**Bass drum, 14 x 22 in, for drum kits**

**Who and why**
- Club and studio drummers who want the sound and look of about 1960: black shell, bright fittings, gold trim.
- The drum lies on its side. A foot pedal strikes one end.

**Goals**
- The player tunes both heads from the pedal end, with bare hands and at most 1.5 N m at any one place.
- The drum must not roll or creep forward under pedal blows of 100 N.
- Whatever steadies it folds away by hand for transport. The folded drum can lie on a hard floor on its rims alone.

**Must fit**
- Standard 22 in heads: shell 555.6 ±1 mm outside and 355.6 ±0.8 mm deep. The head's own rim is 557.6 mm inside, 575.6 mm outside and 11 mm high.
- Each head needs about 3 kN around its rim at playing pitch and 9 kN at the tightest tuning, about 1 mm further on.
- The pedal's clamp grips the drum's hoop at the bottom: 8 to 10 mm thick, 38 to 42 mm wide, with 100 mm free of fittings.
- A 3/8 in (9.5 mm) cymbal arm on top, loaded with 50 N.

**Limits**
- Mass: 9 kg at most.
- Width when set up: 900 mm at most.
- Vans, stages and damp halls, for ten years.

**Business**
- 3,000 a year.
- Works cost: 200 euros at most.

**The maker**
- A drum works: bent wood and small metal fittings.
- We have no equipment for making drumheads.
- Assemblers use hand tools. Metal fittings must go on without filing or fitting.

**Design reasoning**

**What the heads and the floor ask**

The heads set the largest load: 9 kN round each rim. Whatever pulls the hoops must do so evenly, move them about 1 mm beyond playing pitch, and stay under 1.5 N m by hand. On the floor, the drum and a cymbal weigh about 128 N. Everything outside the shell must also stay inside the hoops' line at the bottom.

**One set of rods for two heads**

| Choice | Option | Result |
|---|---|---|
| Tension | Separate rods for each head | 20 rods and handles, half of them at the wrong end; the lugs carry the pull into the wood |
| | **Rods from hoop to hoop** | 10 rods, all turned at the pedal end; the lugs only guide |
| Stations | 8 | 1,125 N each; 9.4 MPa on the hoop, against about 10 for maple across the grain |
| | **10** | 900 N each; 7.5 MPa |
| | 12 | The lowest lugs, 15° from the bottom, stand 2 mm below the hoops' line |
| Shell | 12 mm throughout | About 9.7 kg complete: over the limit |
| | **6 mm, with a 6 mm ring in each end** | 7.9 kg |

The cost aim decides for through rods. The price is that the two heads can't be tuned apart.

No station lies at the bottom. The two lowest are 18° to either side, which leaves about 127 mm between their claws for the pedal.

**Shell and bearing edges**

The shell is 555.6 mm outside with a 6 mm wall. The rods load it in compression: 9,000 N over 9,880 mm², at the row of lug holes, is 0.9 MPa. Stiffness matters more than strength. The 50 mm deep rings double the wall at the ends, which makes it eight times as stiff in bending there.

Each edge has a 4 mm round outside, a 1 mm flat crest and a 45° bevel inside that runs on through the ring. The film touches only the shell. An eyelet with an 8 mm bore vents the struck air and holds the badge.

**Hoops and claws**

At the very limits of what the pedal takes, the hoop is 8 x 42 mm. Its 562 mm bore clears the film's collar by 0.85 mm a side and covers 6.8 mm of the head's rim.

A claw's two fingers hook over the hoop's round edge. Beside the ribs, 15 mm of flat bears on the wood: 900 / (15 x 8) = 7.5 MPa. The rod lies 9.65 mm outside the middle of the hoop's wall, so it tries to tip the claw. The hook therefore goes 165° round the edge and has a 5 mm lip inside. One claw pattern serves both ends.

**Rods that find their thread**

Each rod passes a washer, a plain barrel on the rear claw and the lug, then screws into a threaded barrel on the front claw. The thread is #12-24, common on drums. One turn closes the hoops by 1.06 mm, so two turns move each hoop 1.06 mm.

Torque at 900 N with friction 0.15: 900 x (0.17 pitch + 0.42 thread + 0.52 collar) mm = 1.0 N m. At the thread's root, 13.5 mm² carries 67 MPa.

The lug's bore narrows from 6.8 mm at its mouths to 5.9 mm in the middle. With the play there and in the plain barrel, the rod's tip can stray 1.4 mm. Its point and the barrel's countersink catch just that much, so with the hoops centred nobody should have to fish for the thread. But a hoop can sit up to 1.85 mm off centre, and then the tip can miss the barrel.

**Legs that can't splay**

Two spurs and the rear hoop give three-point support. The tips stand about 324 mm ahead of the rear hoop's contact and carry about 128 x 210 / 324 / 2 = 41.5 N each, say 42 N. On a 112 mm lever about the pivot that is 4.7 N m, which tries to splay the leg.

- Friction alone: a folded strap squeezed by a wing nut holds an estimated 4.2 N m at 1.5 N m on the nut. It would slip.
- Pin and slot: a 4 mm pin in the spur meets the end of a slot in the strap. 4.7 N m / 4.4 mm = 1.1 kN, against about 5.6 kN in single shear. This holds even with the nut slack, so the clamp only has to stop rattle and hold the folded leg.

A straight leg to the same foot would stop against the nearest rod and reach about 375 mm from the drum's axis. A 50° knee brings that to 340 mm. The spur is 9.5 mm rod: from weight alone, at most 42 N x 241 mm = 10 N m at the bracket's mouth, or 120 MPa.

Each tip is turned down to a 5 mm neck and a 5 mm long point that bites into a rug, where a blunt tip would slide. Two vinyl caps, not in the model yet, are to come with the drum and go over the necks for transport. At 7 mm outside, they stay 2.4 mm inside the hoops' line when the legs are folded.

A block inside the fold holds the stud and stops the upper leaf after 1.6 mm. Stud, block and jam nut lock onto the lower leaf, so the clamp's force stays in steel.

**Materials and processes at 3,000 drums**

| Piece | Material and process | What it asks of the shape |
|---|---|---|
| Shell | Mahogany and poplar plies, laminated in a mould, routed, jig-drilled, lacquered | Even wall, staggered seams |
| Reinforcing rings | Maple strip, steam-bent, glued in | Open strip, trimmed to its shell |
| Hoops | Five maple plies, moulded, routed, varnished | Shallow groove for the gold strip |
| Gold strips | PET, slit and cut to length, cemented in | Constant width |
| Lugs, cymbal socket | Zinc die casting, nickel | Draft, cored bosses |
| Claws | 2 mm S355 strip, pressed, nickel | Ribs that fade out |
| Barrels | S235, sawn tube or turned bar, welded to the claws | Short thread, relieved bore |
| Rods | 23MnB4 wire, thread rolled, nickel | Shank below thread size |
| T-handles | S355, drop-forged, drilled, brazed to the rods, nickel | Parting through the arms |
| Spurs | S235 rod, spike turned, bent, nickel | Bend radius over one diameter |
| Spur brackets | C45 strip, folded, pierced, spring-tempered, nickel | Slot with round ends |
| Stud blocks | S235 flat bar, sawn, tapped, nickel | Stock section |
| Badge | Brass sheet, cut and curved | Rounded corners |

With 30,000 lugs and 60,000 claws a year, dies pay. Heads, eyelet, screws, bolts, studs, nuts, washers, pins, staples and spike caps are bought.

**From bare shell to tuned drum**

1. Glue the rings in, then rout the edges through both, drill and lacquer.
2. Set badge and eyelet; screw on the lugs and bolt on the socket.
3. Build each spur into its bracket on the bench, then bolt the bracket on.
4. Cement and staple the gold strip into the hoops.
5. Weld barrels to claws; braze handles to rods.
6. Fit heads, hoops and claws, grease the rods' threads and washers, feed the rods, and tighten opposite rods by half turns.

**Check against the brief**

| Target | Verdict |
|---|---|
| Shell 555.6 ±1 x 355.6 ±0.8 mm | Met as drawn; whether moulding and routing keep the tolerances is to be measured |
| 9 kN a head, 1 mm further on | Travel met: 1.06 mm in two turns. The rods hold: 67 MPa against over 300 for 23MnB4. Maple at 7.5 MPa against 10 holds only dry and evenly pressed; damp, years of load and the claw's tipping are to be worked out, and the fingers widened if need be. The claws and their welds are to be tested |
| Tuning by hand from the pedal end, 1.5 N m | Torque met if greased: 1.0 N m at friction 0.15, 1.5 N m only at 0.24. The two lowest handles turn only with the drum lifted; the buyer has yet to say whether that will do |
| Pedal clamp | Free width met: about 127 mm. The 8 x 42 mm section has no room for tolerance: the hoop must become a little thicker and narrower |
| No rolling or creeping at 100 N | Creep is a miss on bare floors: without a cymbal the drum weighs 128 - 50 = 78 N, so 100 / 78 asks for a friction of 1.28, and steel tips and varnished wood seldom pass 0.4. It needs a mat or strap that holds it, which the model lacks, or the buyer's word, still to be asked for, that a rug is always there. On a rug the spurs' spikes bite; rolling, the spikes' hold and the legs under the blow, which their sums above leave out, are to be worked out, then tested |
| Folds by hand, lies on its rims | The lowest lugs clear the floor by 2.06 mm with the hoops centred and the two lowest handles parked level. A hoop can sit 0.85 mm off centre on its head, and the head 1 mm off on the shell, which still leaves 0.2 mm. The tolerances of hoops and lugs must yet be taken off that, and the lugs made flatter if it doesn't suffice. Even the 0.2 mm takes lugs 21.9 mm high with 4 mm rounds: at 22.5 mm with 2 mm rounds they would clear by only 1 mm, and one could touch. The cored wall keeps 0.95 mm under the rounds, at the waist. To be tested |
| Cymbal arm, 50 N | Fits a 9.7 mm bore; the grip is to be tested |
| 9 kg | Met: 7.9 kg |
| 900 mm wide | Met: 802 mm |
| Ten years of vans, stages and damp | Lacquer, varnish and nickel, lock washers and nylon-insert nuts; to be tested |
| 200 euros | Not costed, which must be done before release. Through rods, one claw pattern, die-cast lugs and bought heads serve it |
| No fitting of metal parts | Served by jig-drilled holes and guided rods; to be tested, as the rods' lead-in has almost no margin, and none with a hoop off centre: a way to centre the hoops must be worked out, as the barrel's 7.7 mm nose has no room for a countersink that is wide enough |
| Look and sound of about 1960 | Look met: black shell, nickel fittings, gold strips. The sound is to be judged by playing |

Weak spots still open:
- The legs swing only 68°. Folded, they need a round case of about 680 mm bore, larger than usual for this drum. The buyer must be asked about that.
- The rod has 2.1 mm of play at the lug's mouths, the price of the lead-in. If it rattles in play, the bore needs a liner.

The gravest one: with the upper leaf drawn down onto its block, the bracket reaches an estimated 1,200 MPa at its small hole, against a yield of about 1,250. A leaf that snaps there opens a gap of under 5 mm, too narrow for the 9.5 mm spur, so fold, block and pin still hold the leg, but nothing clamps it. A thicker block must stop the leaf sooner; how thick has to be worked out, as the grip drops with it. This needs a test. The model below still lacks the thicker block, and no drum should be released without it.

design.py (build123d, millimetres) builds the pieces and their assembly, and ends with product, the parts list, where each made piece names the folder of its shop programs. Its other words: bodies: what moves as one, the first standing still; joins: how the copies of a body hold; joints: a tree, each at 0 in the pose drawn; after: joints that move first; holds_by: the pair that keeps a setting, or hand, or load; lifted: off the floor for this move; flexible: thin and springy; stops: copies that meet at the end of a range; followers: pushed along until they touch; order: each copy with the way it comes from, and how far; show: about six seconds of the product at work; set: formed after fitting; comes_out: pulls right out; flexes: a piece that bends as the hinge; carries: the load of its use; yearly: how many are made in a year; spec: the ratings, loads, sizes and flows of such a product.

FILE: design.py
"""Single-tension wood bass drum, 14 x 22 in, with T-rods and folding spurs."""
import functools
from math import cos, degrees, pi, radians, sin, sqrt, tan

from build123d import *


# Shell: its outside takes a standard 22 in drumhead
SHELL_R = 277.8
SHELL_DEPTH = 355.6
SHELL_WALL = 6  # three plies laminated in a mould, their butt seams staggered
EDGE_R, CREST = 4, 1  # bearing edge: round outside, a faced crest on the shell alone, 45 degrees inside
BORE_R = SHELL_R - SHELL_WALL
CREST_R = SHELL_R - EDGE_R - CREST  # where the bevel starts
LINER_WALL, LINER_DEPTH = 6, 50  # reinforcing rings
LINER_SEAM = 0.2  # each is an open strip, trimmed to its own shell and sprung in until its glued ends butt
GAP = 0.05  # for glue or braze
LINER_R = BORE_R - GAP - LINER_WALL / 2
LINER_ARC = 360 - degrees(LINER_SEAM / LINER_R)

# Heads: standard 22 in, bought
FILM, COLLAR_R, FILM_FOOT, FILM_HEM = 0.35, 279.8, 4, 3  # the film's collar is potted in the ring
RING_X, RING_HIGH = 161, 11
RING_R, RING_WIDE, RING_ROUND = 278.8, 9, 1

# Hoops: the rear one takes a pedal's clamp
HOOP_R, HOOP_WALL, HOOP_WIDE = 289, 8, 42  # five plies with staggered butt seams
INLAY_WIDE, INLAY_T = 14, 0.8  # a sparkle strip let into the wood; its thickness
INLAY_SEAM, SEAM_AT = 0.8, 18  # its ends butt between two rods; the front hoop's seam
INLAY_ARC = 360 - degrees(INLAY_SEAM / HOOP_R)
STAPLE_X, STAPLE_CROWN, STAPLE_LEG, STAPLE_WIDE, STAPLE_T = 3, 9, 6, 0.75, 0.6  # two type 71 staples cross the seam
HOOP_X = RING_X + RING_HIGH
HOOK_R = HOOP_WALL / 2
HOOK_X = HOOP_X + HOOP_WIDE - HOOK_R  # middle of the hoop's round edge
TILT = 1.5  # the drum stands on its rear hoop, and the spurs lift the front

# Claws, measured from the middle of the hoop's round edge
CLAW_T, CLAW_LONG = 2, 30
CLAW_WRAP, CLAW_LIP = 165, 5  # the hook goes round the edge, and its lips run on down inside the hoop
CLAW_LEAN = 77  # at which it leaves the die
SEAT_DEEP = 0.6  # coined for the barrel
CLAW_HALF, CLAW_BELLY, CLAW_ROOT = 23, (-12, 17), 5
SLOT_HALF, SLOT_DEEP = 7.5, 13
RIB_Y, RIB_SWEEP, RIB_HALF, RIB_HIGH, RIB_LONG = 15.5, 6, 4, 1.5, 26  # the flats beside the ribs bear on the hoop

# Tension rods, thread #12-24
STATIONS = 10
THREAD, PITCH, THREAD_LONG = 5.486, 25.4 / 24, 70
ROD_D, ROD_THREAD = 4.7, 5.44  # the thread is rolled up from the wire with room for its nickel: plated, it is class 2A
ROD_POINT, BARREL_SINK = 1, 6.3  # lead-ins
ROD_LONG, ROD_IN = 398, 11  # its ends lie in the barrel and the handle
THRUST_D, THRUST_BORE, THRUST_T = 9, 5.7, 0.8
BARREL_D, BARREL_BORE, BARREL_LONG = 8.5, 5.9, 46
BARREL_NOSE, BARREL_TAPER, BARREL_TAPPED = 7.7, 16, 12
PLAIN_X, TAPPED_X = -217, 156  # the barrels' rear ends
ROD_R = HOOP_R + CLAW_T - SEAT_DEEP + BARREL_D / 2
ROD_X = PLAIN_X - THRUST_T
HANDLE_SPAN, BALL_D, KNOB_D, ARM_D = 50, 11.5, 9, 4.6
NECK_D, COLLAR_D, COLLAR_T, BALL_Z = 7.5, 9, 2, 8.7
HANDLE_TURNS = [90, 54, 68, 90, 90, 90, 90, 108, 72, 126]
LOW_HANDLES = (8, 9)  # these two are set level, to clear a hard floor

# Lugs
LUG_LONG, LUG_WIDE = 108, 20
LUG_HIGH = 21.9  # the lowest two stay inside the hoops' floor line, also with the hoops off centre
WAIST_LONG, WAIST_IN = 56, 2.5
WAIST_DIP = 0.9
LUG_ROUND, ROOM_ROUND = 4, 1.5  # outside, and in the cored room
LUG_WALL, LUG_ROOF = 1.8, 1.1
FOOT_OUT, FOOT_HIGH, FOOT_ROUND, NOTCH_Y = 2.5, 3.5, 1.8, 4.5
FLUTE_R, FLUTE_DEEP, FLUTE_Y, FLUTE_FAN = 0.9, 0.4, 2.7, 2
MIDDLE_FLUTE, OUTER_FLUTE = (10, 47), (13, 44)
GUIDE_D, GUIDE_DRAFT = 6.8, 0.5  # one bore from end to end, narrowest in the middle
WEB_T, WEB_Z = 3.6, 11.5  # carries the bore from boss to boss, so that the rod's tip can't stray
BOSS_X, BOSS_D, BOSS_DRAFT, BOSS_HOLE = 38, 7.4, 1.5, 8
BOSS_DROP = SHELL_WALL - 1.5  # the bosses stop short, so the washers clamp only wood
LUG_THREAD, LUG_PITCH, LUG_TAPPED, LUG_DRILLED, LUG_SCREW = 4, 0.7, 10.5, 13, 12
DRAFT = 1.5

# Spurs and their brackets, measured from midway between the bolts; the far pair mirrors the near one
BRACKET_X, BRACKET_AT, BRACKET_SKEW = 5, -18.5, 22
STRAP_WIDE, STRAP_T, STRAP_GAP = 25, 3, 9.6  # folded round a mandrel of the gap's size
STRAP_TOP, BOLT_Y, PIVOT_Y = 22, 12.5, -33.5
PIVOT_Z = STRAP_T + STRAP_GAP / 2
BLOCK_WIDE, BLOCK_LONG, BLOCK_T = 16, 22, 8  # shuts the fold behind the spur, holds the stud, and stops the upper leaf before it is overbent
PIN_D, PIN_LONG, PIN_OUT = 4, 12, 7.8  # the spur's pin runs in a slot of the fold, whose round ends are its stops
SLOT_WIDE = 4.8  # passes an ISO 8752 spring pin before it is fitted, 4.6 at most
DRIFT_D, DRIFT_OFF = 3.6, 2.5  # a punch reaches the pin through this hole when the spur is folded
SPUR_D, SPUR_REACH, SPUR_BEND, SPUR_BEND_R = 9.5, 23, 85, 10
SPUR_THIGH, SPUR_KNEE = 146, 50  # the knee turns the leg toward the floor, and round the shell when it is folded
SPUR_POINT = 3  # eases both ends of the rod
SPIKE_D, SPIKE_NECK, SPIKE_LONG, SPIKE_TIP = 5, 5, 10, 1  # bites into a rug; the neck holds a cap for transport
SWING, TUCK = 70, 68  # the leg stands so far out from the bracket's plane, and folds in by so much
STUD, STUD_LONG, STUD_TOP, STUD_HOLE = 6, 45, 27, 6.6
JAM_HOLE = 12  # in the shell, for the nut that locks the stud to the bracket
CUP, CUP_LONG, CUP_HEAD, CUP_HIGH, CUP_NECK, CUP_HOLE = 4.8, 19, 11.2, 2.8, 2.8, 5.5  # ASME B18.5 carriage bolt #10-24 x 3/4
WINGS = {"nut": (30, 15.6, 12, 9.6, 7.8, 2.4), "screw": (33, 17, 13, 11, 8, 3.3)}  # span, height, the boss's foot, top and height, thickness
WING_NUT_TURN, WING_SCREW_TURN = 36, 45

POST_D, POST_HIGH, ARM_BORE, ARM_HOLE = 18, 33, 9.7, 12
SOCKET_X, SOCKET_Y, SOCKET_CORNER, SOCKET_T, SOCKET_BOLT_X = 44, 22, 10, 3, 22
SET_Z, SET_OUT, SET_BOSS, SET_AT, SET_LONG = 21, 15, 13, -115, 12

# Badge and vent
BADGE_AT, BADGE_T = 54, 0.5
BADGE_OUTLINE = [(-13, 8), (14.5, 16), (14.5, 9), (21, 10)]
VENT_D, VENT_RIM, VENT_DOME, VENT_WALL, VENT_ROLL, VENT_HOLE = 8, 14, 1.6, 0.3, 2, 9

WASHERS = {"M4": (4.3, 16, 1.2), "M5": (5.3, 15, 1), "M6": (6.4, 25, 1.5), "wing": (6.4, 12, 1.6), "lock": (4.1, 7.6, 0.9)}  # bore, outside, thickness
NUTS = {"cup": (CUP, 9.5, 4, 6), "stud": (STUD, 10, 5.2, 7), "jam": (STUD, 10, 3, 3)}  # thread, across flats, the hexagon's height, height over the nylon insert
UP = (Align.CENTER, Align.CENTER, Align.MIN)
DOWN = (Align.CENTER, Align.CENTER, Align.MAX)
ANGLES = [360 / STATIONS * i for i in range(STATIONS)]


def on_drum(angle, radius=SHELL_R, x=0):
    """A place on the drum, whose axis is x: z points outward, angle rises from the near side."""
    return Rot(90 - angle, 0, 0) * Pos(x, 0, radius)


DRUM = Pos(-HOOK_X, 0, HOOK_R) * Rot(0, -TILT, 0) * Pos(HOOK_X, 0, HOOP_R - HOOK_R)
BRACKETS = [on_drum(BRACKET_AT, x=BRACKET_X) * Rot(0, 0, BRACKET_SKEW), on_drum(180 - BRACKET_AT, x=BRACKET_X) * Rot(0, 0, 180 - BRACKET_SKEW)]
SOCKET = on_drum(90)


def shell_holes():
    """Place and diameter of every hole in the shell."""
    holes = [(on_drum(a, x=x), BOSS_HOLE) for a in ANGLES for x in (-BOSS_X, BOSS_X)]
    holes += [(b * Pos(0, y), d) for b in BRACKETS for y, d in ((BOLT_Y, CUP_HOLE), (-BOLT_Y, JAM_HOLE))]
    holes += [(SOCKET * Pos(x, 0), CUP_HOLE) for x in (-SOCKET_BOLT_X, SOCKET_BOLT_X)]
    return holes + [(SOCKET, ARM_HOLE), (on_drum(BADGE_AT), VENT_HOLE)]


def shell_below(lift=0):
    """The shell's outside, as a fitting that stands on it sees it."""
    return Solid.make_cylinder(SHELL_R + lift, SHELL_DEPTH, Plane((-SHELL_DEPTH / 2, 0, -SHELL_R), x_dir=(0, 0, -1), z_dir=(1, 0, 0)))


# Round pieces: the drum's axis is their z

def make_shell():
    with BuildPart() as shell:
        with BuildSketch(Plane.XZ) as wall:
            with Locations((SHELL_R - SHELL_WALL / 2, 0)):
                Rectangle(SHELL_WALL, SHELL_DEPTH)
            chamfer(wall.vertices().group_by(Axis.X)[0], CREST_R - BORE_R)
            fillet(wall.vertices().group_by(Axis.X)[-1], EDGE_R)
        revolve(axis=Axis.Z)
        for place, d in shell_holes():
            with Locations(Rot(0, -90, 0) * place):
                Cylinder(d / 2, 3 * SHELL_WALL, mode=Mode.SUBTRACT)
    return shell.part


def make_reinforcing_ring():
    inner, outer = LINER_R - LINER_WALL / 2, LINER_R + LINER_WALL / 2
    with BuildPart() as ring:  # z = 0 at the shell's crest, whose bevel runs on through it
        with BuildSketch(Plane.XZ):
            Polygon((inner, -LINER_DEPTH), (outer, -LINER_DEPTH), (outer, outer - CREST_R), (inner, inner - CREST_R), align=None)
        revolve(axis=Axis.Z, revolution_arc=LINER_ARC)
    return ring.part


def make_head_film():
    with BuildPart() as film:  # z = 0 at the head ring's base; the collar leaves the round edge at 45 degrees
        with BuildSketch(Plane.XZ):
            for out, mode in ((FILM, Mode.ADD), (0, Mode.SUBTRACT)):
                top, edge, collar = SHELL_DEPTH / 2 - RING_X + out, SHELL_R - EDGE_R + (EDGE_R + out) * tan(pi / 8), COLLAR_R + out
                with BuildLine():
                    FilletPolyline((0, top), (edge, top), (collar, top + edge - collar), (collar, FILM_FOOT), radius=EDGE_R + out)
                    Polyline((collar, FILM_FOOT), (0, FILM_FOOT), (0, top))
                make_face(mode=mode)
            with Locations((COLLAR_R, FILM_FOOT)):
                Rectangle(FILM_HEM, FILM, align=Align.MIN)
        revolve(axis=Axis.Z)
    return film.part


def make_head_ring():
    film = make_head_film()
    with BuildPart() as ring:  # a channel filled with resin
        with BuildSketch(Plane.XZ) as channel:
            with Locations((RING_R, 0)):
                Rectangle(RING_WIDE, RING_HIGH, align=Align.MIN)
            fillet(channel.vertices().group_by(Axis.Y)[0], RING_ROUND)
        revolve(axis=Axis.Z)
        add(film, mode=Mode.SUBTRACT)
    return ring.part


def make_hoop():
    with BuildPart() as hoop:
        with BuildSketch(Plane.XZ):
            with Locations((HOOP_R - HOOK_R, HOOP_WIDE - HOOK_R)):
                Rectangle(HOOP_WALL, HOOP_WIDE - HOOK_R, align=(Align.CENTER, Align.MAX))
                Circle(HOOK_R)
            with Locations((HOOP_R, HOOP_WIDE / 2)):
                Rectangle(2 * (INLAY_T + GAP), INLAY_WIDE + 4 * GAP, mode=Mode.SUBTRACT)
        revolve(axis=Axis.Z)
    return hoop.part


def make_inlay():
    with BuildPart() as inlay:
        with BuildSketch(Plane.XZ):
            with Locations((HOOP_R - INLAY_T / 2, 0)):
                Rectangle(INLAY_T, INLAY_WIDE)
        revolve(axis=Axis.Z, revolution_arc=INLAY_ARC)
    return inlay.part


# Tension hardware

def claw_height(y, back, turn):
    """Height of the claw's underside, across at y, so far back from the hook and so far round it: the ribs and the hoop's curve."""
    def hump(v):
        return cos(min(abs(v), 1) * pi / 2) ** 2

    along, round_lip = max(back, 0) / RIB_LONG, max(turn - 90, 0) / (CLAW_WRAP - 90)
    rib = RIB_HIGH * hump(along**2) * hump(round_lip) * hump((abs(y) - RIB_Y + RIB_SWEEP * along**1.5) / RIB_HALF)
    return rib - cos(radians(turn)) * y * y / (2 * HOOP_R)


def claw_sheet():
    """The strip as pressed, before it is trimmed."""
    rows = [(back, 0) for back in range(42, 0, -2)] + [(0, turn) for turn in range(0, CLAW_WRAP, 15)] + [(-lip, CLAW_WRAP) for lip in range(0, 44, 2)]
    with BuildPart() as sheet:
        for back, turn in rows:
            under = [Vector(y, claw_height(y, back, turn)) for y in range(-28, 29)]
            over = [p + CLAW_T * Vector(claw_height(p.X - 0.1, back, turn) - claw_height(p.X + 0.1, back, turn), 0.2).normalized() for p in under]
            with BuildSketch(Plane(Rot(0, turn, 0) * Pos(-back, 0, HOOK_R) * Plane.YZ.location)):
                with BuildLine():
                    for points in (under, over):
                        add(Edge.make_spline(points, parameters=list(range(len(points)))))
                    Line(under[0], over[0])
                    Line(under[-1], over[-1])
                make_face()
        loft()
        with Locations(Pos(-SLOT_DEEP / 2, 0, ROD_R - HOOP_R + HOOK_R) * Rot(0, 90, 0)):
            Cylinder(BARREL_D / 2, 2 * CLAW_LONG, align=DOWN, mode=Mode.SUBTRACT)
    return sheet.part


def make_claw():
    sheet = claw_sheet()
    with BuildPart() as claw:
        with BuildSketch(Plane.XY.offset(HOOK_R + CLAW_T / 2)):
            with BuildLine():
                ThreePointArc((-CLAW_LONG, CLAW_ROOT), CLAW_BELLY, (HOOK_R, CLAW_HALF))
                Polyline((HOOK_R, CLAW_HALF), (CLAW_HALF, CLAW_HALF), (CLAW_HALF, 0), (-CLAW_LONG, 0), (-CLAW_LONG, CLAW_ROOT))
            make_face()
            mirror(about=Plane.XZ)
            with Locations((-SLOT_DEEP, 0)):
                RectangleRounded(2 * CLAW_LONG, 2 * SLOT_HALF, CLAW_T, align=(Align.MIN, Align.CENTER), mode=Mode.SUBTRACT)
        extrude(amount=CLAW_HALF, dir=(-cos(radians(CLAW_LEAN)), 0, sin(radians(CLAW_LEAN))), both=True)
        add(sheet, mode=Mode.INTERSECT)
        with Locations(Rot(0, CLAW_WRAP, 0) * Pos(CLAW_LIP, 0)):  # the lips' ends
            Box(2 * CLAW_LONG, 3 * CLAW_HALF, 3 * HOOK_R, align=(Align.MIN, Align.CENTER, Align.MIN), mode=Mode.SUBTRACT)
    return claw.part


def make_plain_barrel():
    with BuildPart() as barrel:
        Cylinder(BARREL_D / 2, BARREL_LONG, align=UP)
        Cylinder(BARREL_BORE / 2, BARREL_LONG, align=UP, mode=Mode.SUBTRACT)
    return barrel.part


def make_threaded_barrel():
    with BuildPart() as barrel:
        with BuildSketch(Plane.XZ):
            cone = (BARREL_BORE - THREAD) / 2 * tan(radians(31))
            Polygon((THREAD / 2, (BARREL_SINK - THREAD) / 2), (BARREL_SINK / 2, 0), (BARREL_NOSE / 2, 0), (BARREL_D / 2, BARREL_TAPER), (BARREL_D / 2, BARREL_LONG),
                    (BARREL_BORE / 2, BARREL_LONG), (BARREL_BORE / 2, BARREL_TAPPED + cone), (THREAD / 2, BARREL_TAPPED), align=None)
        revolve(axis=Axis.Z)
    return barrel.part


def make_tension_rod():
    with BuildPart() as rod:  # z = 0 under the handle's collar
        Cylinder(ROD_D / 2, ROD_LONG, align=DOWN)
        Cylinder(ROD_D / 2, ROD_IN, align=UP)
        with Locations((0, 0, -ROD_LONG)):
            Cylinder(ROD_THREAD / 2, THREAD_LONG, align=UP)
        chamfer(rod.edges().group_by(Axis.Z)[0] + rod.edges().group_by(Axis.Z)[-1], ROD_POINT)
    return rod.part


def handle_forging():
    with BuildPart() as handle:  # the arms lie along x, z = 0 under the collar
        with BuildSketch(Plane.XY.offset(BALL_Z)):
            with BuildLine():
                root = (sqrt(BALL_D**2 - ARM_D**2) / 2, ARM_D / 2)
                RadiusArc((0, BALL_D / 2), root, BALL_D / 2)
                arm = Line(root, ((HANDLE_SPAN - KNOB_D) / 2 - 0.5, KNOB_D / 2))
                TangentArc(arm @ 1, (HANDLE_SPAN / 2, 0), tangent=arm % 1)
                Polyline((HANDLE_SPAN / 2, 0), (0, 0), (0, BALL_D / 2))
            make_face()
            mirror(about=Plane.YZ)
        revolve(axis=Axis((0, 0, BALL_Z), (1, 0, 0)))
        with BuildSketch(Plane.XZ) as neck:
            Polygon((0, 0), (COLLAR_D / 2, 0), (COLLAR_D / 2, COLLAR_T - 0.3), (NECK_D / 2, COLLAR_T + 0.3), (NECK_D / 2, BALL_Z - 2), (0, BALL_Z - 2), align=None)
            fillet(neck.vertices().group_by(Axis.X)[-1], 0.5)
        revolve(axis=Axis.Z)
    return handle.part


def make_t_handle():
    forging = handle_forging()
    with BuildPart() as handle:
        add(forging)
        Cylinder(ROD_D / 2 + GAP, ROD_IN, align=UP, mode=Mode.SUBTRACT)
    return handle.part


def waisted(level, dip, length):
    """Draws a line along x at the given level, which dips smoothly in the middle."""
    start = Line((-length / 2, level), (-WAIST_LONG / 2, level))
    into = TangentArc(start @ 1, (-WAIST_LONG / 4, level - dip / 2), tangent=(1, 0))
    waist = TangentArc(into @ 1, (WAIST_LONG / 4, level - dip / 2), tangent=into % 1)
    TangentArc(waist @ 1, (WAIST_LONG / 2, level), tangent=waist % 1)
    Line((WAIST_LONG / 2, level), (length / 2, level))


def lug_block(out, high, dip, edge):
    """A drafted bow-tie block that stands out from the lug's side by out."""
    long, half = LUG_LONG + 2 * out, LUG_WIDE / 2 + out
    with BuildPart() as block:
        with BuildSketch(Plane.XY.offset(-1)):
            with BuildLine():
                waisted(-half, -WAIST_IN, long)
                mirror(about=Plane.XZ)
                for x in (-long / 2, long / 2):
                    Line((x, -half), (x, half))
            make_face()
        extrude(amount=high + 1)
        draft(block.faces().sort_by(Axis.Z)[1:-1], Plane.XY, DRAFT)
        if dip:
            with BuildSketch(Plane.XZ):
                with BuildLine():
                    waisted(high, dip, 2 * long)
                    Polyline((long, high), (long, 2 * high), (-long, 2 * high), (-long, high))
                make_face()
            extrude(amount=LUG_WIDE, both=True, mode=Mode.SUBTRACT)
        ends = [e for e in block.edges() if abs(e.center().X) > long / 2 - 1 and e.center().Z > 0]
        sides = [e for e in block.edges() if abs(e.center().Y) > 1 and e.center().Z > high - dip - 1]
        fillet(set(ends + sides), edge)
    return block.part


def lug_guides():
    """The two halves of the bore that guides the rod, each a funnel from an end to the middle."""
    deep = LUG_LONG / 2
    return [Solid.make_cone(GUIDE_D / 2, GUIDE_D / 2 - deep * tan(radians(GUIDE_DRAFT)), deep, Plane((side * LUG_LONG / 2, 0, ROD_R - SHELL_R), z_dir=(-side, 0, 0))) for side in (1, -1)]


def lug_flute(start, end):
    """A round groove that follows the lug's top between two places along it."""
    with BuildPart() as flute:
        with BuildLine(Plane.XZ) as crest:
            waisted(LUG_HIGH + FLUTE_R - FLUTE_DEEP, WAIST_DIP, LUG_LONG)
        path = crest.wire().trim(0.5 + start / LUG_LONG, 0.5 + end / LUG_LONG)
        with BuildSketch(Plane(path @ 0, z_dir=path % 0)):
            Circle(FLUTE_R)
        sweep(path=path)
    return flute.part


@functools.cache
def lug_outside():
    blocks = [lug_block(0, LUG_HIGH, WAIST_DIP, LUG_ROUND), lug_block(FOOT_OUT, FOOT_HIGH, 0, FOOT_ROUND)]
    middle, outer = lug_flute(*MIDDLE_FLUTE), lug_flute(*OUTER_FLUTE)
    flutes = [middle, *(Pos(0, side * FLUTE_Y) * Rot(0, 0, side * FLUTE_FAN) * outer for side in (-1, 1))]
    with BuildPart() as outside:
        add(blocks)
        with PolarLocations(0, 2):
            add(flutes, mode=Mode.SUBTRACT)
            with Locations(*[Pos(LUG_LONG / 2, y, FOOT_HIGH) * Rot(0, 90, 0) for y in (-NOTCH_Y, 0, NOTCH_Y)]):  # notches in the foot's ends
                Cylinder(FLUTE_R, 2 * FOOT_OUT, align=UP, mode=Mode.SUBTRACT)
    return outside.part


def lug_bosses():
    high = BOSS_DROP + LUG_HIGH - LUG_ROOF
    return [Solid.make_cone(BOSS_D / 2, BOSS_D / 2 + high * tan(radians(BOSS_DRAFT)), high, Plane((x, 0, -BOSS_DROP))) for x in (-BOSS_X, BOSS_X)]

def lug_room():
    block = lug_block(-LUG_WALL, LUG_HIGH - LUG_ROOF - FLUTE_DEEP, WAIST_DIP - FLUTE_DEEP, ROOM_ROUND)
    with BuildPart() as room:
        add(block)
        add(lug_bosses(), mode=Mode.SUBTRACT)
        fillet([e for e in room.edges(Select.LAST) if e.is_closed and e.center().Z > 0], 0.8)
        with BuildSketch(Plane.XY.offset(WEB_Z)):
            Rectangle(2 * BOSS_X, WEB_T)
        extrude(amount=LUG_HIGH - WEB_Z, taper=-DRAFT, mode=Mode.SUBTRACT)
    return room.part


def make_lug():
    outside, room = lug_outside(), lug_room()
    with BuildPart() as lug:
        add(outside)
        add([room, shell_below()], mode=Mode.SUBTRACT)
        add(lug_bosses())
        add(lug_guides(), mode=Mode.SUBTRACT)
        with Locations((-BOSS_X, 0, -BOSS_DROP), (BOSS_X, 0, -BOSS_DROP)):
            Cylinder(LUG_THREAD / 2, LUG_TAPPED, align=UP, mode=Mode.SUBTRACT)
            Cylinder((LUG_THREAD - LUG_PITCH) / 2, LUG_DRILLED, align=UP, mode=Mode.SUBTRACT)
    return lug.part


# Spurs

PIVOT = Pos(0, PIVOT_Y, PIVOT_Z)
PIN = Rot(90, 0, 0)  # from the pivot, z points at the fold's back: so the pin lies when the spur stands
SLOT_Y = PIVOT_Y + (PIN_D - STRAP_GAP * cos(radians(TUCK))) / 2 / sin(radians(TUCK))  # the slot's ends: folded and standing
SLOT_Z = PIVOT_Z + PIN_D / 2

def make_spur_bracket():
    leaf_top, high = STRAP_WIDE / 2 - BOLT_Y, 2 * PIVOT_Z
    with BuildPart() as bracket:
        with BuildSketch(Plane.YZ):  # the fold
            with Locations((PIVOT_Y, PIVOT_Z)):
                Circle(PIVOT_Z)
                Circle(STRAP_GAP / 2, mode=Mode.SUBTRACT)
                Rectangle(high, high, align=(Align.MIN, Align.CENTER), mode=Mode.SUBTRACT)
        extrude(amount=STRAP_WIDE / 2, both=True)
        for z, top in ((0, STRAP_TOP), (high - STRAP_T, leaf_top)):  # the two leaves
            with BuildSketch(Plane.XY.offset(z)):
                with Locations((0, top - STRAP_WIDE / 2)):
                    Rectangle(STRAP_WIDE, top - STRAP_WIDE / 2 - PIVOT_Y, align=(Align.CENTER, Align.MAX))
                    Circle(STRAP_WIDE / 2)
            extrude(amount=STRAP_T)
        with BuildSketch():  # the pin's slot: its folded end
            with Locations((0, SLOT_Y - high / 2)):
                SlotOverall(high, SLOT_WIDE, rotation=90)
        extrude(amount=SLOT_Z - SLOT_WIDE / 2, mode=Mode.SUBTRACT)
        with BuildSketch(Plane.XZ.offset(SLOT_WIDE / 2 - SLOT_Y)):  # and its standing end
            with Locations((0, SLOT_Z - high / 2)):
                SlotOverall(high, SLOT_WIDE, rotation=90)
        extrude(amount=high, mode=Mode.SUBTRACT)
        with Locations((0, BOLT_Y)):
            Box(CUP_HOLE, CUP_HOLE, high, mode=Mode.SUBTRACT)
        with Locations((0, -BOLT_Y)):
            Hole(STUD_HOLE / 2)
        with Locations((0, PIVOT_Y + DRIFT_OFF, high)):
            Hole(DRIFT_D / 2, STRAP_T + 1)
    return bracket.part


BLOCK_BACK = PIVOT_Y + BOLT_Y + STRAP_GAP / 2  # its face behind the spur, from the stud


def make_stud_block():
    with BuildPart() as block:
        with Locations((0, BLOCK_BACK)):
            Box(BLOCK_WIDE, BLOCK_LONG, BLOCK_T, align=(Align.CENTER, Align.MIN, Align.MIN))
        Hole(STUD / 2)
    return block.part


SPUR_END = STRAP_WIDE / 2  # the short end stops flush with the bracket
SPUR_STRAIGHT = SPUR_END + SPUR_REACH - SPUR_BEND_R * tan(radians(SPUR_BEND / 2))


def spur_path(hand):
    """Centre line of the near (1) or far (-1) spur down to the end of its knee: the pivot is x, and the leg hangs toward -y."""
    with BuildLine() as path:
        pivot = Line((-SPUR_END, 0), (SPUR_STRAIGHT - SPUR_END, 0))
        bend = JernArc(pivot @ 1, (1, 0), SPUR_BEND_R, -SPUR_BEND)
        thigh = PolarLine(bend @ 1, SPUR_THIGH, -SPUR_BEND)
        ahead, down = SPUR_BEND_R * sin(radians(SPUR_KNEE)), SPUR_BEND_R * (1 - cos(radians(SPUR_KNEE)))
        knee = TangentArc(thigh @ 1, thigh @ 1 + ahead * (thigh % 1) - Vector(0, 0, hand * down), tangent=thigh % 1)
    return [pivot, bend, thigh, knee]


def shin_length():
    """From the knee until the tip stands on the floor."""
    knee = DRUM * BRACKETS[0] * PIVOT * Rot(-SWING, 0, 0) * spur_path(1)[-1]
    fall = -(knee % 1).Z
    return round(((knee @ 1).Z - SPIKE_TIP / 2 * sqrt(1 - fall**2)) / fall, 1)


SPUR_SHIN = shin_length()


def make_spur(hand=1):
    path = spur_path(hand)
    path.append(Edge.make_line(path[-1] @ 1, path[-1] @ 1 + (SPUR_SHIN - SPIKE_LONG) * (path[-1] % 1)))
    end = Plane(path[-1] @ 1, z_dir=path[-1] % 1)
    with BuildPart() as spur:
        with BuildSketch(Plane.YZ.offset(-SPUR_END)):
            Circle(SPUR_D / 2)
        sweep(path=Wire(path))
        chamfer(spur.faces().filter_by(GeomType.PLANE).edges(), SPUR_POINT)
        add([Solid.make_cylinder(SPIKE_D / 2, 2 * SPIKE_NECK, end.offset(-SPIKE_NECK)),
             Solid.make_cone(SPIKE_D / 2, SPIKE_TIP / 2, SPIKE_LONG - SPIKE_NECK, end.offset(SPIKE_NECK))])
        with Locations(Rot(hand * SWING, 0, 0) * PIN):
            Cylinder(PIN_D / 2, 2 * SPUR_D, mode=Mode.SUBTRACT)
    return spur.part


def make_far_spur():
    return make_spur(-1)


# Top fitting and badge

SET_SCREW = Pos(0, 0, SET_Z) * Rot(0, 90, 0)  # the socket's x runs along its wing screw
SOCKET_FOOT = Rot(0, 0, -SET_AT)


def socket_outside():
    with BuildPart() as socket:
        with BuildSketch(Plane(SOCKET_FOOT).offset(-1)) as foot:
            Polygon((SOCKET_X, 0), (0, SOCKET_Y), (-SOCKET_X, 0), (0, -SOCKET_Y), align=None)
            fillet(foot.vertices(), SOCKET_CORNER)
        extrude(amount=SOCKET_T + 1, taper=DRAFT)
        fillet(socket.edges().group_by(Axis.Z)[-1], 1)
        with BuildSketch():
            Circle(POST_D / 2 + POST_HIGH * tan(radians(1)))
        extrude(amount=POST_HIGH, taper=1)
        fillet(socket.edges().sort_by(Axis.Z)[-1], 1)
        with BuildSketch() as boss:  # for the wing screw
            Rectangle(SET_OUT, SET_BOSS, align=(Align.MIN, Align.CENTER))
            fillet(boss.vertices(), 1)
        extrude(amount=SET_Z + SET_BOSS / 2, taper=1)
        fillet(socket.faces().filter_by(Plane.XY).sort_by(Axis.Z)[1].inner_wires().edges(), 1)
    return socket.part


def socket_pockets():
    with BuildPart() as pockets:
        with BuildSketch(Plane.XY.offset(-1)):  # cores out the boss from below
            with Locations((SET_OUT - 5, 0)):
                RectangleRounded(5, 8, 2)
        extrude(amount=SET_Z - 4, taper=DRAFT)
        with BuildSketch(Plane(SOCKET_FOOT).offset(-1)):  # for the bolts' square necks
            with GridLocations(2 * SOCKET_BOLT_X, 0, 2, 1):
                Rectangle(CUP_HOLE, CUP_HOLE)
        extrude(amount=SOCKET_T + 1)
    return pockets.part


def make_cymbal_socket():
    outside, pockets = socket_outside(), socket_pockets()
    with BuildPart() as socket:
        add(outside)
        add([pockets, SOCKET_FOOT * shell_below()], mode=Mode.SUBTRACT)
        Hole(ARM_BORE / 2)
        with Locations(SET_SCREW):
            Cylinder(STUD / 2, SET_OUT, align=UP, mode=Mode.SUBTRACT)
    return socket.part


def badge_flat():
    with BuildSketch() as keystone:
        Polygon(*[(x, -y) for x, y in BADGE_OUTLINE], *BADGE_OUTLINE[::-1], align=None)
        fillet(keystone.vertices(), BADGE_T)
        Circle(VENT_HOLE / 2, mode=Mode.SUBTRACT)
    return keystone.face()


def make_badge():
    with BuildPart() as badge:
        extrude(badge_flat(), amount=4 * BADGE_T, both=True)
        add(shell_below(BADGE_T), mode=Mode.INTERSECT)
        add(shell_below(), mode=Mode.SUBTRACT)
    return badge.part


# Bought parts

def inside(reach):
    """Depth under the shell's outside at which a flat face, reaching so far round, meets the bore."""
    return SHELL_R - sqrt(BORE_R**2 - reach**2)


def make_eyelet():
    back = BADGE_T + inside(VENT_D / 2 + VENT_ROLL)
    with BuildPart() as eyelet:
        with BuildSketch(Plane.XZ):
            with Locations(((VENT_RIM + VENT_D) / 4, 0)):
                Ellipse((VENT_RIM - VENT_D) / 4, VENT_DOME)
                Rectangle(VENT_RIM, VENT_RIM, align=(Align.CENTER, Align.MAX), mode=Mode.SUBTRACT)
            with Locations((VENT_D / 2, -back)):
                Rectangle(VENT_WALL, back, align=(Align.MIN, Align.MIN))
                Rectangle(VENT_ROLL, 2 * VENT_WALL, align=(Align.MIN, Align.MAX))
        revolve(axis=Axis.Z)
    return eyelet.part


def make_staple():
    with BuildPart() as staple:  # z = 0 under the crown
        with BuildSketch(Plane.YZ) as wire:
            with Locations((0, STAPLE_T)):
                Rectangle(STAPLE_CROWN, STAPLE_LEG, align=(Align.CENTER, Align.MAX))
            fillet(wire.vertices().group_by(Axis.Y)[-1], STAPLE_T)
            Rectangle(STAPLE_CROWN - 2 * STAPLE_T, STAPLE_LEG, align=(Align.CENTER, Align.MAX), mode=Mode.SUBTRACT)
        extrude(amount=STAPLE_WIDE / 2, both=True)
    return staple.part


def make_washer(bore, d, t):
    with BuildPart() as washer:
        Cylinder(d / 2, t, align=UP)
        Hole(bore / 2)
    return washer.part


def make_lock_washer():
    bore, d, t = WASHERS["lock"]
    ring = make_washer(bore, d, t)
    with BuildPart() as washer:  # pressed flat, from twice this height
        add(ring)
        with Locations(Pos(d / 2, 0, t / 2) * Rot(30, 0, 0)):
            Box(d, t / 3, 4 * t, mode=Mode.SUBTRACT)
    return washer.part


def make_nut(d, flats, hexagon, high):
    with BuildPart() as nut:
        with BuildSketch():
            RegularPolygon(flats / 2, 6, major_radius=False)
        extrude(amount=hexagon)
        if high > hexagon:
            Cylinder(0.47 * flats, high, align=UP)
            fillet(nut.edges().sort_by(Axis.Z)[-1], 1)
        Hole(d / 2)
    return nut.part


def make_lug_screw():
    with BuildPart() as screw:
        Cylinder(LUG_THREAD, 3.1, align=UP)
        fillet(screw.edges().sort_by(Axis.Z)[-1], 1.6)
        Cylinder(LUG_THREAD / 2, LUG_SCREW, align=DOWN)
        with Locations((0, 0, 3.1), Pos(0, 0, 3.1) * Rot(0, 0, 90)):
            Box(4.4, 1, 1.8, align=DOWN, mode=Mode.SUBTRACT)
    return screw.part


def make_stud_bolt():
    with BuildPart() as bolt:
        Cylinder(STUD / 2, STUD_LONG, align=DOWN)
        chamfer(bolt.edges().sort_by(Axis.Z)[0], 0.6)
    return bolt.part


def make_cup_bolt():
    dome = (CUP_HEAD**2 / 4 + CUP_HIGH**2) / (2 * CUP_HIGH)
    with BuildPart() as bolt:
        with Locations((0, 0, CUP_HIGH - dome)):
            Sphere(dome)
        split(bisect_by=Plane.XY)
        Box(CUP + 0.2, CUP + 0.2, CUP_NECK, align=DOWN)
        Cylinder(CUP / 2, CUP_LONG, align=DOWN)
    return bolt.part


def make_wing(shank=0):
    """A wing nut, or with a shank a wing screw."""
    span, high, boss, nose, deep, t = WINGS["screw" if shank else "nut"]
    with BuildPart() as wing:
        for side in (-1, 1):
            with BuildSketch(Plane.XZ):
                with Locations((side * (span / 2 - 0.3 * high), 0.7 * high)):
                    Circle(0.3 * high)
                with Locations((side * 0.38 * nose, deep / 2)):
                    Circle(0.36 * deep)
                make_hull()
            extrude(amount=t / 2, both=True)
        fillet(wing.edges().group_by(Axis.Y)[0] + wing.edges().group_by(Axis.Y)[-1], 0.3 * t)
        Cone(boss / 2, nose / 2, deep, align=UP)
        if shank:
            Cylinder(STUD / 2, shank, align=DOWN)
        else:
            Hole(STUD / 2)
    return wing.part


# Places of the copies
ENDS = [DRUM * Rot(0, -90, 0), DRUM * Rot(0, 90, 0)]  # rear, front
FLIP = Rot(180, 0, 0)
SEAMS = [DRUM * Rot(0, 0, turn) * on_drum(SEAM_AT, HOOP_R, -HOOP_X - HOOP_WIDE / 2) for turn in (0, 180)]
LUGS = [DRUM * on_drum(a) for a in ANGLES]
LUG_SEATS = [lug * Pos(x, 0, -inside(WASHERS["M4"][1] / 2)) * FLIP for lug in LUGS for x in (-BOSS_X, BOSS_X)]
CLAWS = [DRUM * on_drum(a, HOOP_R - HOOK_R) * Rot(0, 0, turn) * Pos(HOOK_X, 0) for turn in (180, 0) for a in ANGLES]
RODS = [DRUM * on_drum(a, ROD_R, ROD_X) * Rot(0, -90, 0) for a in ANGLES]
STRAPS = [DRUM * b for b in BRACKETS]
SPURS = [STRAPS[0] * PIVOT * Rot(-SWING, 0, 0), STRAPS[1] * PIVOT * Rot(-SWING, 0, 0) * Rot(0, 180, 0)]
STUDS = [s * Pos(0, -BOLT_Y) for s in STRAPS]
BOLT_OFF = BOLT_Y * cos(radians(BRACKET_SKEW))
STUD_SEATS = [s * Pos(0, 0, -inside(BOLT_OFF + WASHERS["M6"][1] / 2)) * FLIP for s in STUDS]
WING_SEATS = [s * Pos(0, 0, 2 * PIVOT_Z) for s in STUDS]
CUP_BOLTS = [s * Pos(0, BOLT_Y, STRAP_T) for s in STRAPS] + [DRUM * SOCKET * Pos(x, 0, SOCKET_T) for x in (-SOCKET_BOLT_X, SOCKET_BOLT_X)]
CUP_SEATS = [bolt * Pos(0, 0, -STRAP_T - inside(off + WASHERS["M5"][1] / 2)) * FLIP for bolt, off in zip(CUP_BOLTS, (BOLT_OFF, BOLT_OFF, 0, 0))]
POST = DRUM * SOCKET * Rot(0, 0, SET_AT)
WING_SCREW = POST * SET_SCREW * Pos(0, 0, ARM_BORE / 2 + SET_LONG + 0.15)
BADGE = DRUM * on_drum(BADGE_AT)

if __name__ == "__main__":
    shell, liner, film, ring = make_shell(), make_reinforcing_ring(), make_head_film(), make_head_ring()
    hoop, inlay, staple, lug, claw = make_hoop(), make_inlay(), make_staple(), make_lug(), make_claw()
    plain, threaded, rod, handle = make_plain_barrel(), make_threaded_barrel(), make_tension_rod(), make_t_handle()
    bracket, block, socket, badge = make_spur_bracket(), make_stud_block(), make_cymbal_socket(), make_badge()
    washer = {size: make_washer(*sizes) for size, sizes in WASHERS.items()}
    thrust, pin = make_washer(THRUST_BORE, THRUST_D, THRUST_T), make_washer(0.6 * PIN_D, PIN_D, PIN_LONG)
    screw, stud, cup, wing_nut = make_lug_screw(), make_stud_bolt(), make_cup_bolt(), make_wing()
    nut, lock = {kind: make_nut(*sizes) for kind, sizes in NUTS.items()}, make_lock_washer()
    assembly = Compound(children=[
        ENDS[1] * shell,  # Shell-1
        *[end * Pos(0, 0, SHELL_DEPTH / 2) * liner for end in ENDS],  # Reinforcing ring
        *[end * Pos(0, 0, RING_X) * film for end in ENDS],  # Head film
        *[end * Pos(0, 0, RING_X) * ring for end in ENDS],  # Head ring
        *[end * Pos(0, 0, HOOP_X) * hoop for end in ENDS],  # Hoop
        *[seam * Pos(0, 0, -HOOP_R) * Rot(0, -90, 0) * inlay for seam in SEAMS],  # Inlay
        *[seam * Pos(x, 0) * staple for seam in SEAMS for x in (-STAPLE_X, STAPLE_X)],  # Staple
        *[place * lug for place in LUGS],  # Lug
        *[seat * washer["M4"] for seat in LUG_SEATS],  # Lug washer
        *[seat * Pos(0, 0, WASHERS["M4"][2]) * lock for seat in LUG_SEATS],  # Lug lock washer
        *[seat * Pos(0, 0, WASHERS["M4"][2] + WASHERS["lock"][2]) * screw for seat in LUG_SEATS],  # Lug screw
        *[place * claw for place in CLAWS],  # Claw
        *[place * FLIP * Pos(0, 0, THRUST_T) * plain for place in RODS],  # Plain barrel
        *[place * FLIP * Pos(0, 0, TAPPED_X - ROD_X) * threaded for place in RODS],  # Threaded barrel
        *[place * FLIP * thrust for place in RODS],  # Thrust washer
        *[place * rod for place in RODS],  # Tension rod
        *[place * Rot(0, 0, turn) * handle for place, turn in zip(RODS, HANDLE_TURNS)],  # T-handle
        *[place * bracket for place in STRAPS],  # Spur bracket
        SPURS[0] * make_spur(),  # Spur-1
        SPURS[1] * make_far_spur(),  # Far spur-1
        *[place * PIVOT * PIN * Pos(0, 0, PIN_OUT - PIN_LONG) * pin for place in STRAPS],  # Spur pin
        *[place * Pos(0, 0, STRAP_T) * block for place in STUDS],  # Stud block
        *[place * Pos(0, 0, STUD_TOP) * stud for place in STUDS],  # Stud bolt
        *[place * FLIP * nut["jam"] for place in STUDS],  # Jam nut
        *[seat * washer["M6"] for seat in STUD_SEATS],  # Stud washer
        *[seat * Pos(0, 0, WASHERS["M6"][2]) * nut["stud"] for seat in STUD_SEATS],  # Stud nut
        *[seat * washer["wing"] for seat in WING_SEATS],  # Wing washer
        *[seat * Pos(0, 0, WASHERS["wing"][2]) * Rot(0, 0, WING_NUT_TURN) * wing_nut for seat in WING_SEATS],  # Wing nut
        *[place * cup for place in CUP_BOLTS],  # Cup bolt
        *[seat * washer["M5"] for seat in CUP_SEATS],  # Cup washer
        *[seat * Pos(0, 0, WASHERS["M5"][2]) * nut["cup"] for seat in CUP_SEATS],  # Cup nut
        POST * socket,  # Cymbal socket-1
        WING_SCREW * Rot(0, 0, WING_SCREW_TURN) * make_wing(SET_LONG),  # Wing screw-1
        BADGE * badge,  # Badge-1
        BADGE * Pos(0, 0, BADGE_T) * make_eyelet(),  # Vent eyelet-1
    ])


def at(place):
    return list(place.position)


def way(place, axis=(0, 0, 1)):
    return list((place * Pos(axis)).position - place.position)


def put(name, direction, travel):
    return {"put": [name], "from": direction, "travel": travel}


def thread(male, d, pitch, start, end):
    return [{"male": male, "d": d, "pitch": pitch, "from": [0, 0, start], "to": [0, 0, end]}]


LEGS = ["Spur-1", "Far spur-1"]


def order():
    outward = [way(end) for end in ENDS]
    rear, front = outward
    # the rings are glued into the bare shell; then its edges are routed, and it is drilled and lacquered
    steps = [{"put": ["Shell-1"]}, *[put(f"Reinforcing ring-{i}", out, 60) for i, out in enumerate(outward, 1)]]
    steps += [put("Badge-1", way(BADGE), 10), put("Vent eyelet-1", way(BADGE), 20)]
    steps += [put(f"Lug-{i}", way(place), 20) for i, place in enumerate(LUGS, 1)]
    steps += [put(f"Lug {part}-{i}", way(seat), 20) for i, seat in enumerate(LUG_SEATS, 1) for part in ("washer", "lock washer", "screw")]
    steps += [put("Cymbal socket-1", way(DRUM), 20), put("Wing screw-1", way(WING_SCREW), 20)]
    for i, strap in enumerate(STRAPS, 1):
        under = way(STUD_SEATS[i - 1])
        steps += [{"group": f"spur {i}", "steps": [{"put": [f"Spur bracket-{i}"]}, put(LEGS[i - 1], way(SPURS[i - 1], (1, 0, 0)), 35), put(f"Spur pin-{i}", way(strap * PIN), 20),
                                                 put(f"Stud block-{i}", way(strap, (1, 0, 0)), 25), put(f"Stud bolt-{i}", under, 35), put(f"Jam nut-{i}", under, 25),
                                                 put(f"Wing washer-{i}", way(strap), 20), put(f"Wing nut-{i}", way(strap), 20)]},
                  put(f"@spur {i}", way(strap), 30), put(f"Stud washer-{i}", under, 20), put(f"Stud nut-{i}", under, 20)]
    for i, seat in enumerate(CUP_SEATS, 1):
        steps += [put(f"Cup bolt-{i}", way(CUP_BOLTS[i - 1]), 30), put(f"Cup washer-{i}", way(seat), 20), put(f"Cup nut-{i}", way(seat), 20)]
    for i, out in enumerate(outward, 1):
        staples = [put(f"Staple-{k}", way(SEAMS[i - 1]), 10) for k in (2 * i - 1, 2 * i)]
        steps += [{"put": [f"Head film-{i}", f"Head ring-{i}"], "from": out, "travel": 40},
                  {"group": f"hoop {i}", "steps": [{"put": [f"Hoop-{i}"]}, {"put": [f"Inlay-{i}"], "in_place": "wound"}, *staples]}, put(f"@hoop {i}", out, 50)]
    for i, lug in enumerate(LUGS, 1):
        for claw, barrel, out in ((i, f"Plain barrel-{i}", rear), (i + STATIONS, f"Threaded barrel-{i}", front)):
            steps += [{"group": f"claw {claw}", "steps": [{"put": [f"Claw-{claw}"]}, put(barrel, way(lug), 15)]}, put(f"@claw {claw}", out, 70)]
        steps += [{"group": f"rod {i}", "steps": [{"put": [f"Tension rod-{i}"]}, put(f"T-handle-{i}", rear, 20)]},
                  put(f"Thrust washer-{i}", rear, 10), put(f"@rod {i}", rear, ROD_LONG + 10)]
    return steps


NICKEL = "nickel"
ROD_PULL = 300  # newtons at playing pitch, one turn from slack; the films add as much with each further turn
EACH, BOTH = range(1, STATIONS + 1), (1, 2)
TAKE_UP = 2  # turns from playing pitch to the tightest tuning; the long thread has more in hand for heads that stretch with age
TOP_PULL = ROD_PULL * (1 + TAKE_UP)
DRAW = TAKE_UP * PITCH / 2  # each hoop goes half the way
ROD_OFF, WING_OFF = 24 * 360, 11 * 360  # turned so far, they leave their threads
WING_SLACK = 2 * 360  # the strap has sprung open
HEAD = "bass drum head 22 in, single-ply polyester 0.35 in an aluminium ring"
FORWARD = way(DRUM, (1, 0, 0))

product = {
    "name": "Bass drum, 14 x 22 in, single tension",
    "yearly": 3000,
    "pieces": {
        "Shell": {"folder": "shell", "material": "plywood", "finish": "black paint"},
        "Reinforcing ring": {"folder": "reinforcing_ring", "material": "maple", "finish": "maple"},
        "Head film": {"bought": HEAD, "material": "PET", "finish": "white plastic", "grams": 125, "flexible": True},
        "Head ring": {"bought": HEAD, "material": "aluminium", "finish": "aluminium", "grams": 270},
        "Hoop": {"folder": "hoop", "material": "maple", "finish": "maple"},
        "Inlay": {"folder": "inlay", "material": "PET", "finish": "#d9a02b plastic", "flexible": True},
        "Lug": {"folder": "lug", "material": "zinc", "finish": NICKEL,
                "threads": [{"male": False, "d": LUG_THREAD, "pitch": LUG_PITCH, "from": [x, 0, -BOSS_DROP], "to": [x, 0, LUG_TAPPED - BOSS_DROP]} for x in (-BOSS_X, BOSS_X)]},
        "Claw": {"folder": "claw", "material": "structural steel S355", "finish": NICKEL},  # the cold-forming strip S355MC
        "Plain barrel": {"folder": "plain_barrel", "material": "mild steel S235", "finish": NICKEL},

        "Threaded barrel": {"folder": "threaded_barrel", "material": "mild steel S235", "finish": NICKEL, "threads": thread(False, THREAD, PITCH, 0, BARREL_TAPPED)},
        "Tension rod": {"folder": "tension_rod", "material": "bolt steel 23MnB4", "finish": NICKEL, "threads": thread(True, ROD_THREAD, PITCH, -ROD_LONG, THREAD_LONG - ROD_LONG)},
        "T-handle": {"folder": "t_handle", "material": "structural steel S355", "finish": NICKEL},
        "Spur bracket": {"folder": "spur_bracket", "material": "steel C45", "finish": NICKEL},
        "Spur": {"folder": "spur", "material": "mild steel S235", "finish": NICKEL},
        "Far spur": {"folder": "far_spur", "material": "mild steel S235", "finish": NICKEL},
        "Stud block": {"folder": "stud_block", "material": "mild steel S235", "finish": NICKEL},
        "Cymbal socket": {"folder": "cymbal_socket", "material": "zinc", "finish": NICKEL},
        "Badge": {"folder": "badge", "material": "brass C260", "finish": "brass"},
        "Vent eyelet": {"bought": "long eyelet 8 mm, rim 14, brass", "material": "brass", "finish": "brass", "grams": 1.2, "set": True},
        "Staple": {"bought": "fine wire staple type 71, crown 9, legs 6, zinc steel", "material": "mild steel", "finish": "zinc steel", "grams": 0.07},
        "Lug washer": {"bought": "large or penny washer M4, 16 x 1.2, zinc steel", "material": "mild steel", "finish": "zinc steel", "grams": 1.8},
        "Lug lock washer": {"bought": "spring lock washer M4, DIN 127 B, 4.1 x 7.6 x 0.9", "material": "zinc steel", "finish": "zinc steel", "grams": 0.2},
        "Lug screw": {"bought": f"ISO7045 M{LUG_THREAD}x{LUG_SCREW}"},
        "Thrust washer": {"bought": "tension rod washer #12, 9 x 0.8, nickel-plated steel", "material": "mild steel", "finish": NICKEL, "grams": 0.2},
        "Spur pin": {"bought": "slotted spring pin ISO 8752 4 x 12, heavy duty", "material": "spring steel", "finish": "blackened steel", "grams": 0.7},
        "Stud washer": {"bought": "large or penny washer M6, 25 x 1.5, zinc steel", "material": "mild steel", "finish": "zinc steel", "grams": 5.4},
        "Stud bolt": {"bought": f"ROD M{STUD}x{STUD_LONG}"},
        "Jam nut": {"bought": f"ISO4035 M{STUD}"},
        "Stud nut": {"bought": f"ISO10511 M{STUD}"},

        "Wing washer": {"bought": f"ISO7089 M{STUD}", "finish": NICKEL},
        "Wing nut": {"bought": f"DIN315 M{STUD}", "finish": NICKEL},
        "Cup bolt": {"bought": "carriage bolt #10-24 x 3/4, ASME B18.5, nickel plated", "material": "mild steel", "finish": NICKEL, "grams": 4, "threads": thread(True, CUP, PITCH, -CUP_LONG, -STRAP_T)},
        "Cup washer": {"bought": "large or penny washer ISO7093 M5, 15 x 1, zinc steel", "material": "mild steel", "finish": "zinc steel", "grams": 1.2},
        "Cup nut": {"bought": "nylon-insert lock nut #10-24 NM, zinc steel", "material": "mild steel", "finish": "zinc steel", "grams": 2.3, "threads": thread(False, CUP, PITCH, 0, NUTS["cup"][3])},
        "Wing screw": {"bought": "wing screw M6 x 12, DIN 316, nickel plated", "material": "mild steel", "finish": NICKEL, "grams": 13.5, "threads": thread(True, STUD, 1, -SET_LONG, 0)},
    },
    "bodies": {
        "drum": ["Shell-1"],
        "rear hoop": ["Hoop-1", "Inlay-1", "Staple-1", "Staple-2", "Head ring-1", *[f"{part}-{i}" for part in ("Claw", "Plain barrel", "Thrust washer") for i in EACH]],
        "front hoop": ["Hoop-2", "Inlay-2", "Staple-3", "Staple-4", "Head ring-2"],
        **{f"claw {i}": [f"Claw-{i + STATIONS}", f"Threaded barrel-{i}"] for i in EACH},
        **{f"rod {i}": [f"Tension rod-{i}", f"T-handle-{i}"] for i in EACH},
        **{f"spur {i}": [LEGS[i - 1], f"Spur pin-{i}"] for i in BOTH},
        **{f"wing nut {i}": [f"Wing nut-{i}"] for i in BOTH},
        "wing screw": ["Wing screw-1"],
    },
    "joins": [
        *[[f"{a}-{i}", b.format(i), "glue"] for i in BOTH for a, b in (("Reinforcing ring", "Shell-1"), ("Inlay", "Hoop-{}"), ("Head film", "Head ring-{}"))],
        *[[f"Plain barrel-{i}", f"Claw-{i}", "weld"] for i in EACH],  # resistance welded along the barrel
        *[[f"Threaded barrel-{i}", f"Claw-{i + STATIONS}", "weld"] for i in EACH],
        *[[f"Tension rod-{i}", f"T-handle-{i}", "solder"] for i in EACH],  # silver brazed by torch
        *[[f"Spur pin-{i}", LEGS[i - 1], "press"] for i in BOTH],
        *[["Vent eyelet-1", other, "stake"] for other in ("Shell-1", "Badge-1")],
    ],
    "joints": [
        # the rods draw both hoops in, and each takes its head's ring along; the films stay on the bearing edges, stretch, and pull them back
        {"name": "front draw", "type": "slide", "on": "drum", "moves": "front hoop", "at": at(ENDS[1] * Pos(0, 0, HOOP_X)), "axis": way(ENDS[0]), "range": [0, DRAW], "flexes": "Head film-2"},
        {"name": "draw", "type": "slide", "on": "drum", "moves": "rear hoop", "at": at(ENDS[0] * Pos(0, 0, HOOP_X)), "axis": FORWARD, "range": [0, 2 * DRAW], "flexes": "Head film-1"},
        # a claw lifts from the hoop's edge when its rod is backed off
        *[{"name": f"slack {i}", "type": "slide", "on": "front hoop", "moves": f"claw {i}", "at": at(place * Pos(0, 0, ROD_X - TAPPED_X)), "axis": FORWARD,
           "range": [0, 4 * PITCH], "after": {f"tune {i}": -4 * 360}, "lifted": i in LOW_HANDLES, "holds_by": [f"Threaded barrel-{i}", f"Tension rod-{i}"]} for i, place in enumerate(RODS, 1)],
        *[{"name": f"tune {i}", "type": "screw", "on": f"claw {i}", "moves": f"rod {i}", "at": at(place), "axis": FORWARD, "pitch": PITCH,
           "range": [-ROD_OFF, TAKE_UP * 360], "comes_out": True, "lifted": i in LOW_HANDLES} for i, place in enumerate(RODS, 1)],
        *[{"name": f"loosen {i}", "type": "screw", "on": "drum", "moves": f"wing nut {i}", "at": at(seat), "axis": way(seat), "pitch": 1,
           "range": [0, WING_OFF], "comes_out": True} for i, seat in enumerate(WING_SEATS, 1)],
        *[{"name": f"fold {i}", "type": "hinge", "on": "drum", "moves": f"spur {i}", "at": at(SPURS[i - 1]), "axis": way(strap, (-1, 0, 0)),
           "range": [-TUCK, 0], "after": {f"loosen {i}": WING_SLACK}, "lifted": True, "holds_by": [f"Spur bracket-{i}", LEGS[i - 1]]} for i, strap in enumerate(STRAPS, 1)],
        {"name": "clamp arm", "type": "screw", "on": "drum", "moves": "wing screw", "at": at(WING_SCREW), "axis": way(WING_SCREW), "pitch": 1, "range": [-800, WING_OFF], "comes_out": True},
    ],
    "followers": [{"joint": "draw", "between": ["Thrust washer-1", "T-handle-1"], "toward": -1}],
    # the drum's weight holds each spur against the end of its slot, also with the wing nut slack
    "stops": [{"joint": f"fold {i}", "at": end, "between": [f"Spur pin-{i}", f"Spur bracket-{i}"]} for i in BOTH for end in (-TUCK, 0)],
    "carries": [{"on": ["Cymbal socket-1"], "newtons": 50}],  # a cymbal on its arm
    "spec": {
        "size": [464, 802, 605],
        "grams": 7920,
        "loads": [{"on": "Claw-11", "newtons": TOP_PULL, "way": way(DRUM, (-1, 0, 0)), "at": at(RODS[0] * Pos(0, 0, ROD_X - TAPPED_X))}, {"joint": "tune 1", "newton_metres": 1.5}],
        "work": [{"drive": "tune 1", "by": "hand", "out": "draw", "travel": DRAW, "newtons": TOP_PULL}],
    },
    "order": order(),
    "show": [
        {"move": {"front draw": DRAW, **{f"tune {i}": TAKE_UP * 360 for i in EACH}}, "seconds": 1},
        {"move": {"front draw": 0, **{f"tune {i}": 0 for i in EACH}}, "seconds": 1},
        {"move": {f"loosen {i}": WING_SLACK for i in BOTH}, "seconds": 0.7},
        {"move": {f"fold {i}": -TUCK for i in BOTH}, "seconds": 1.3},
        {"move": {f"fold {i}": 0 for i in BOTH}, "seconds": 1.3},
        {"move": {f"loosen {i}": 0 for i in BOTH}, "seconds": 0.7},
    ],
}
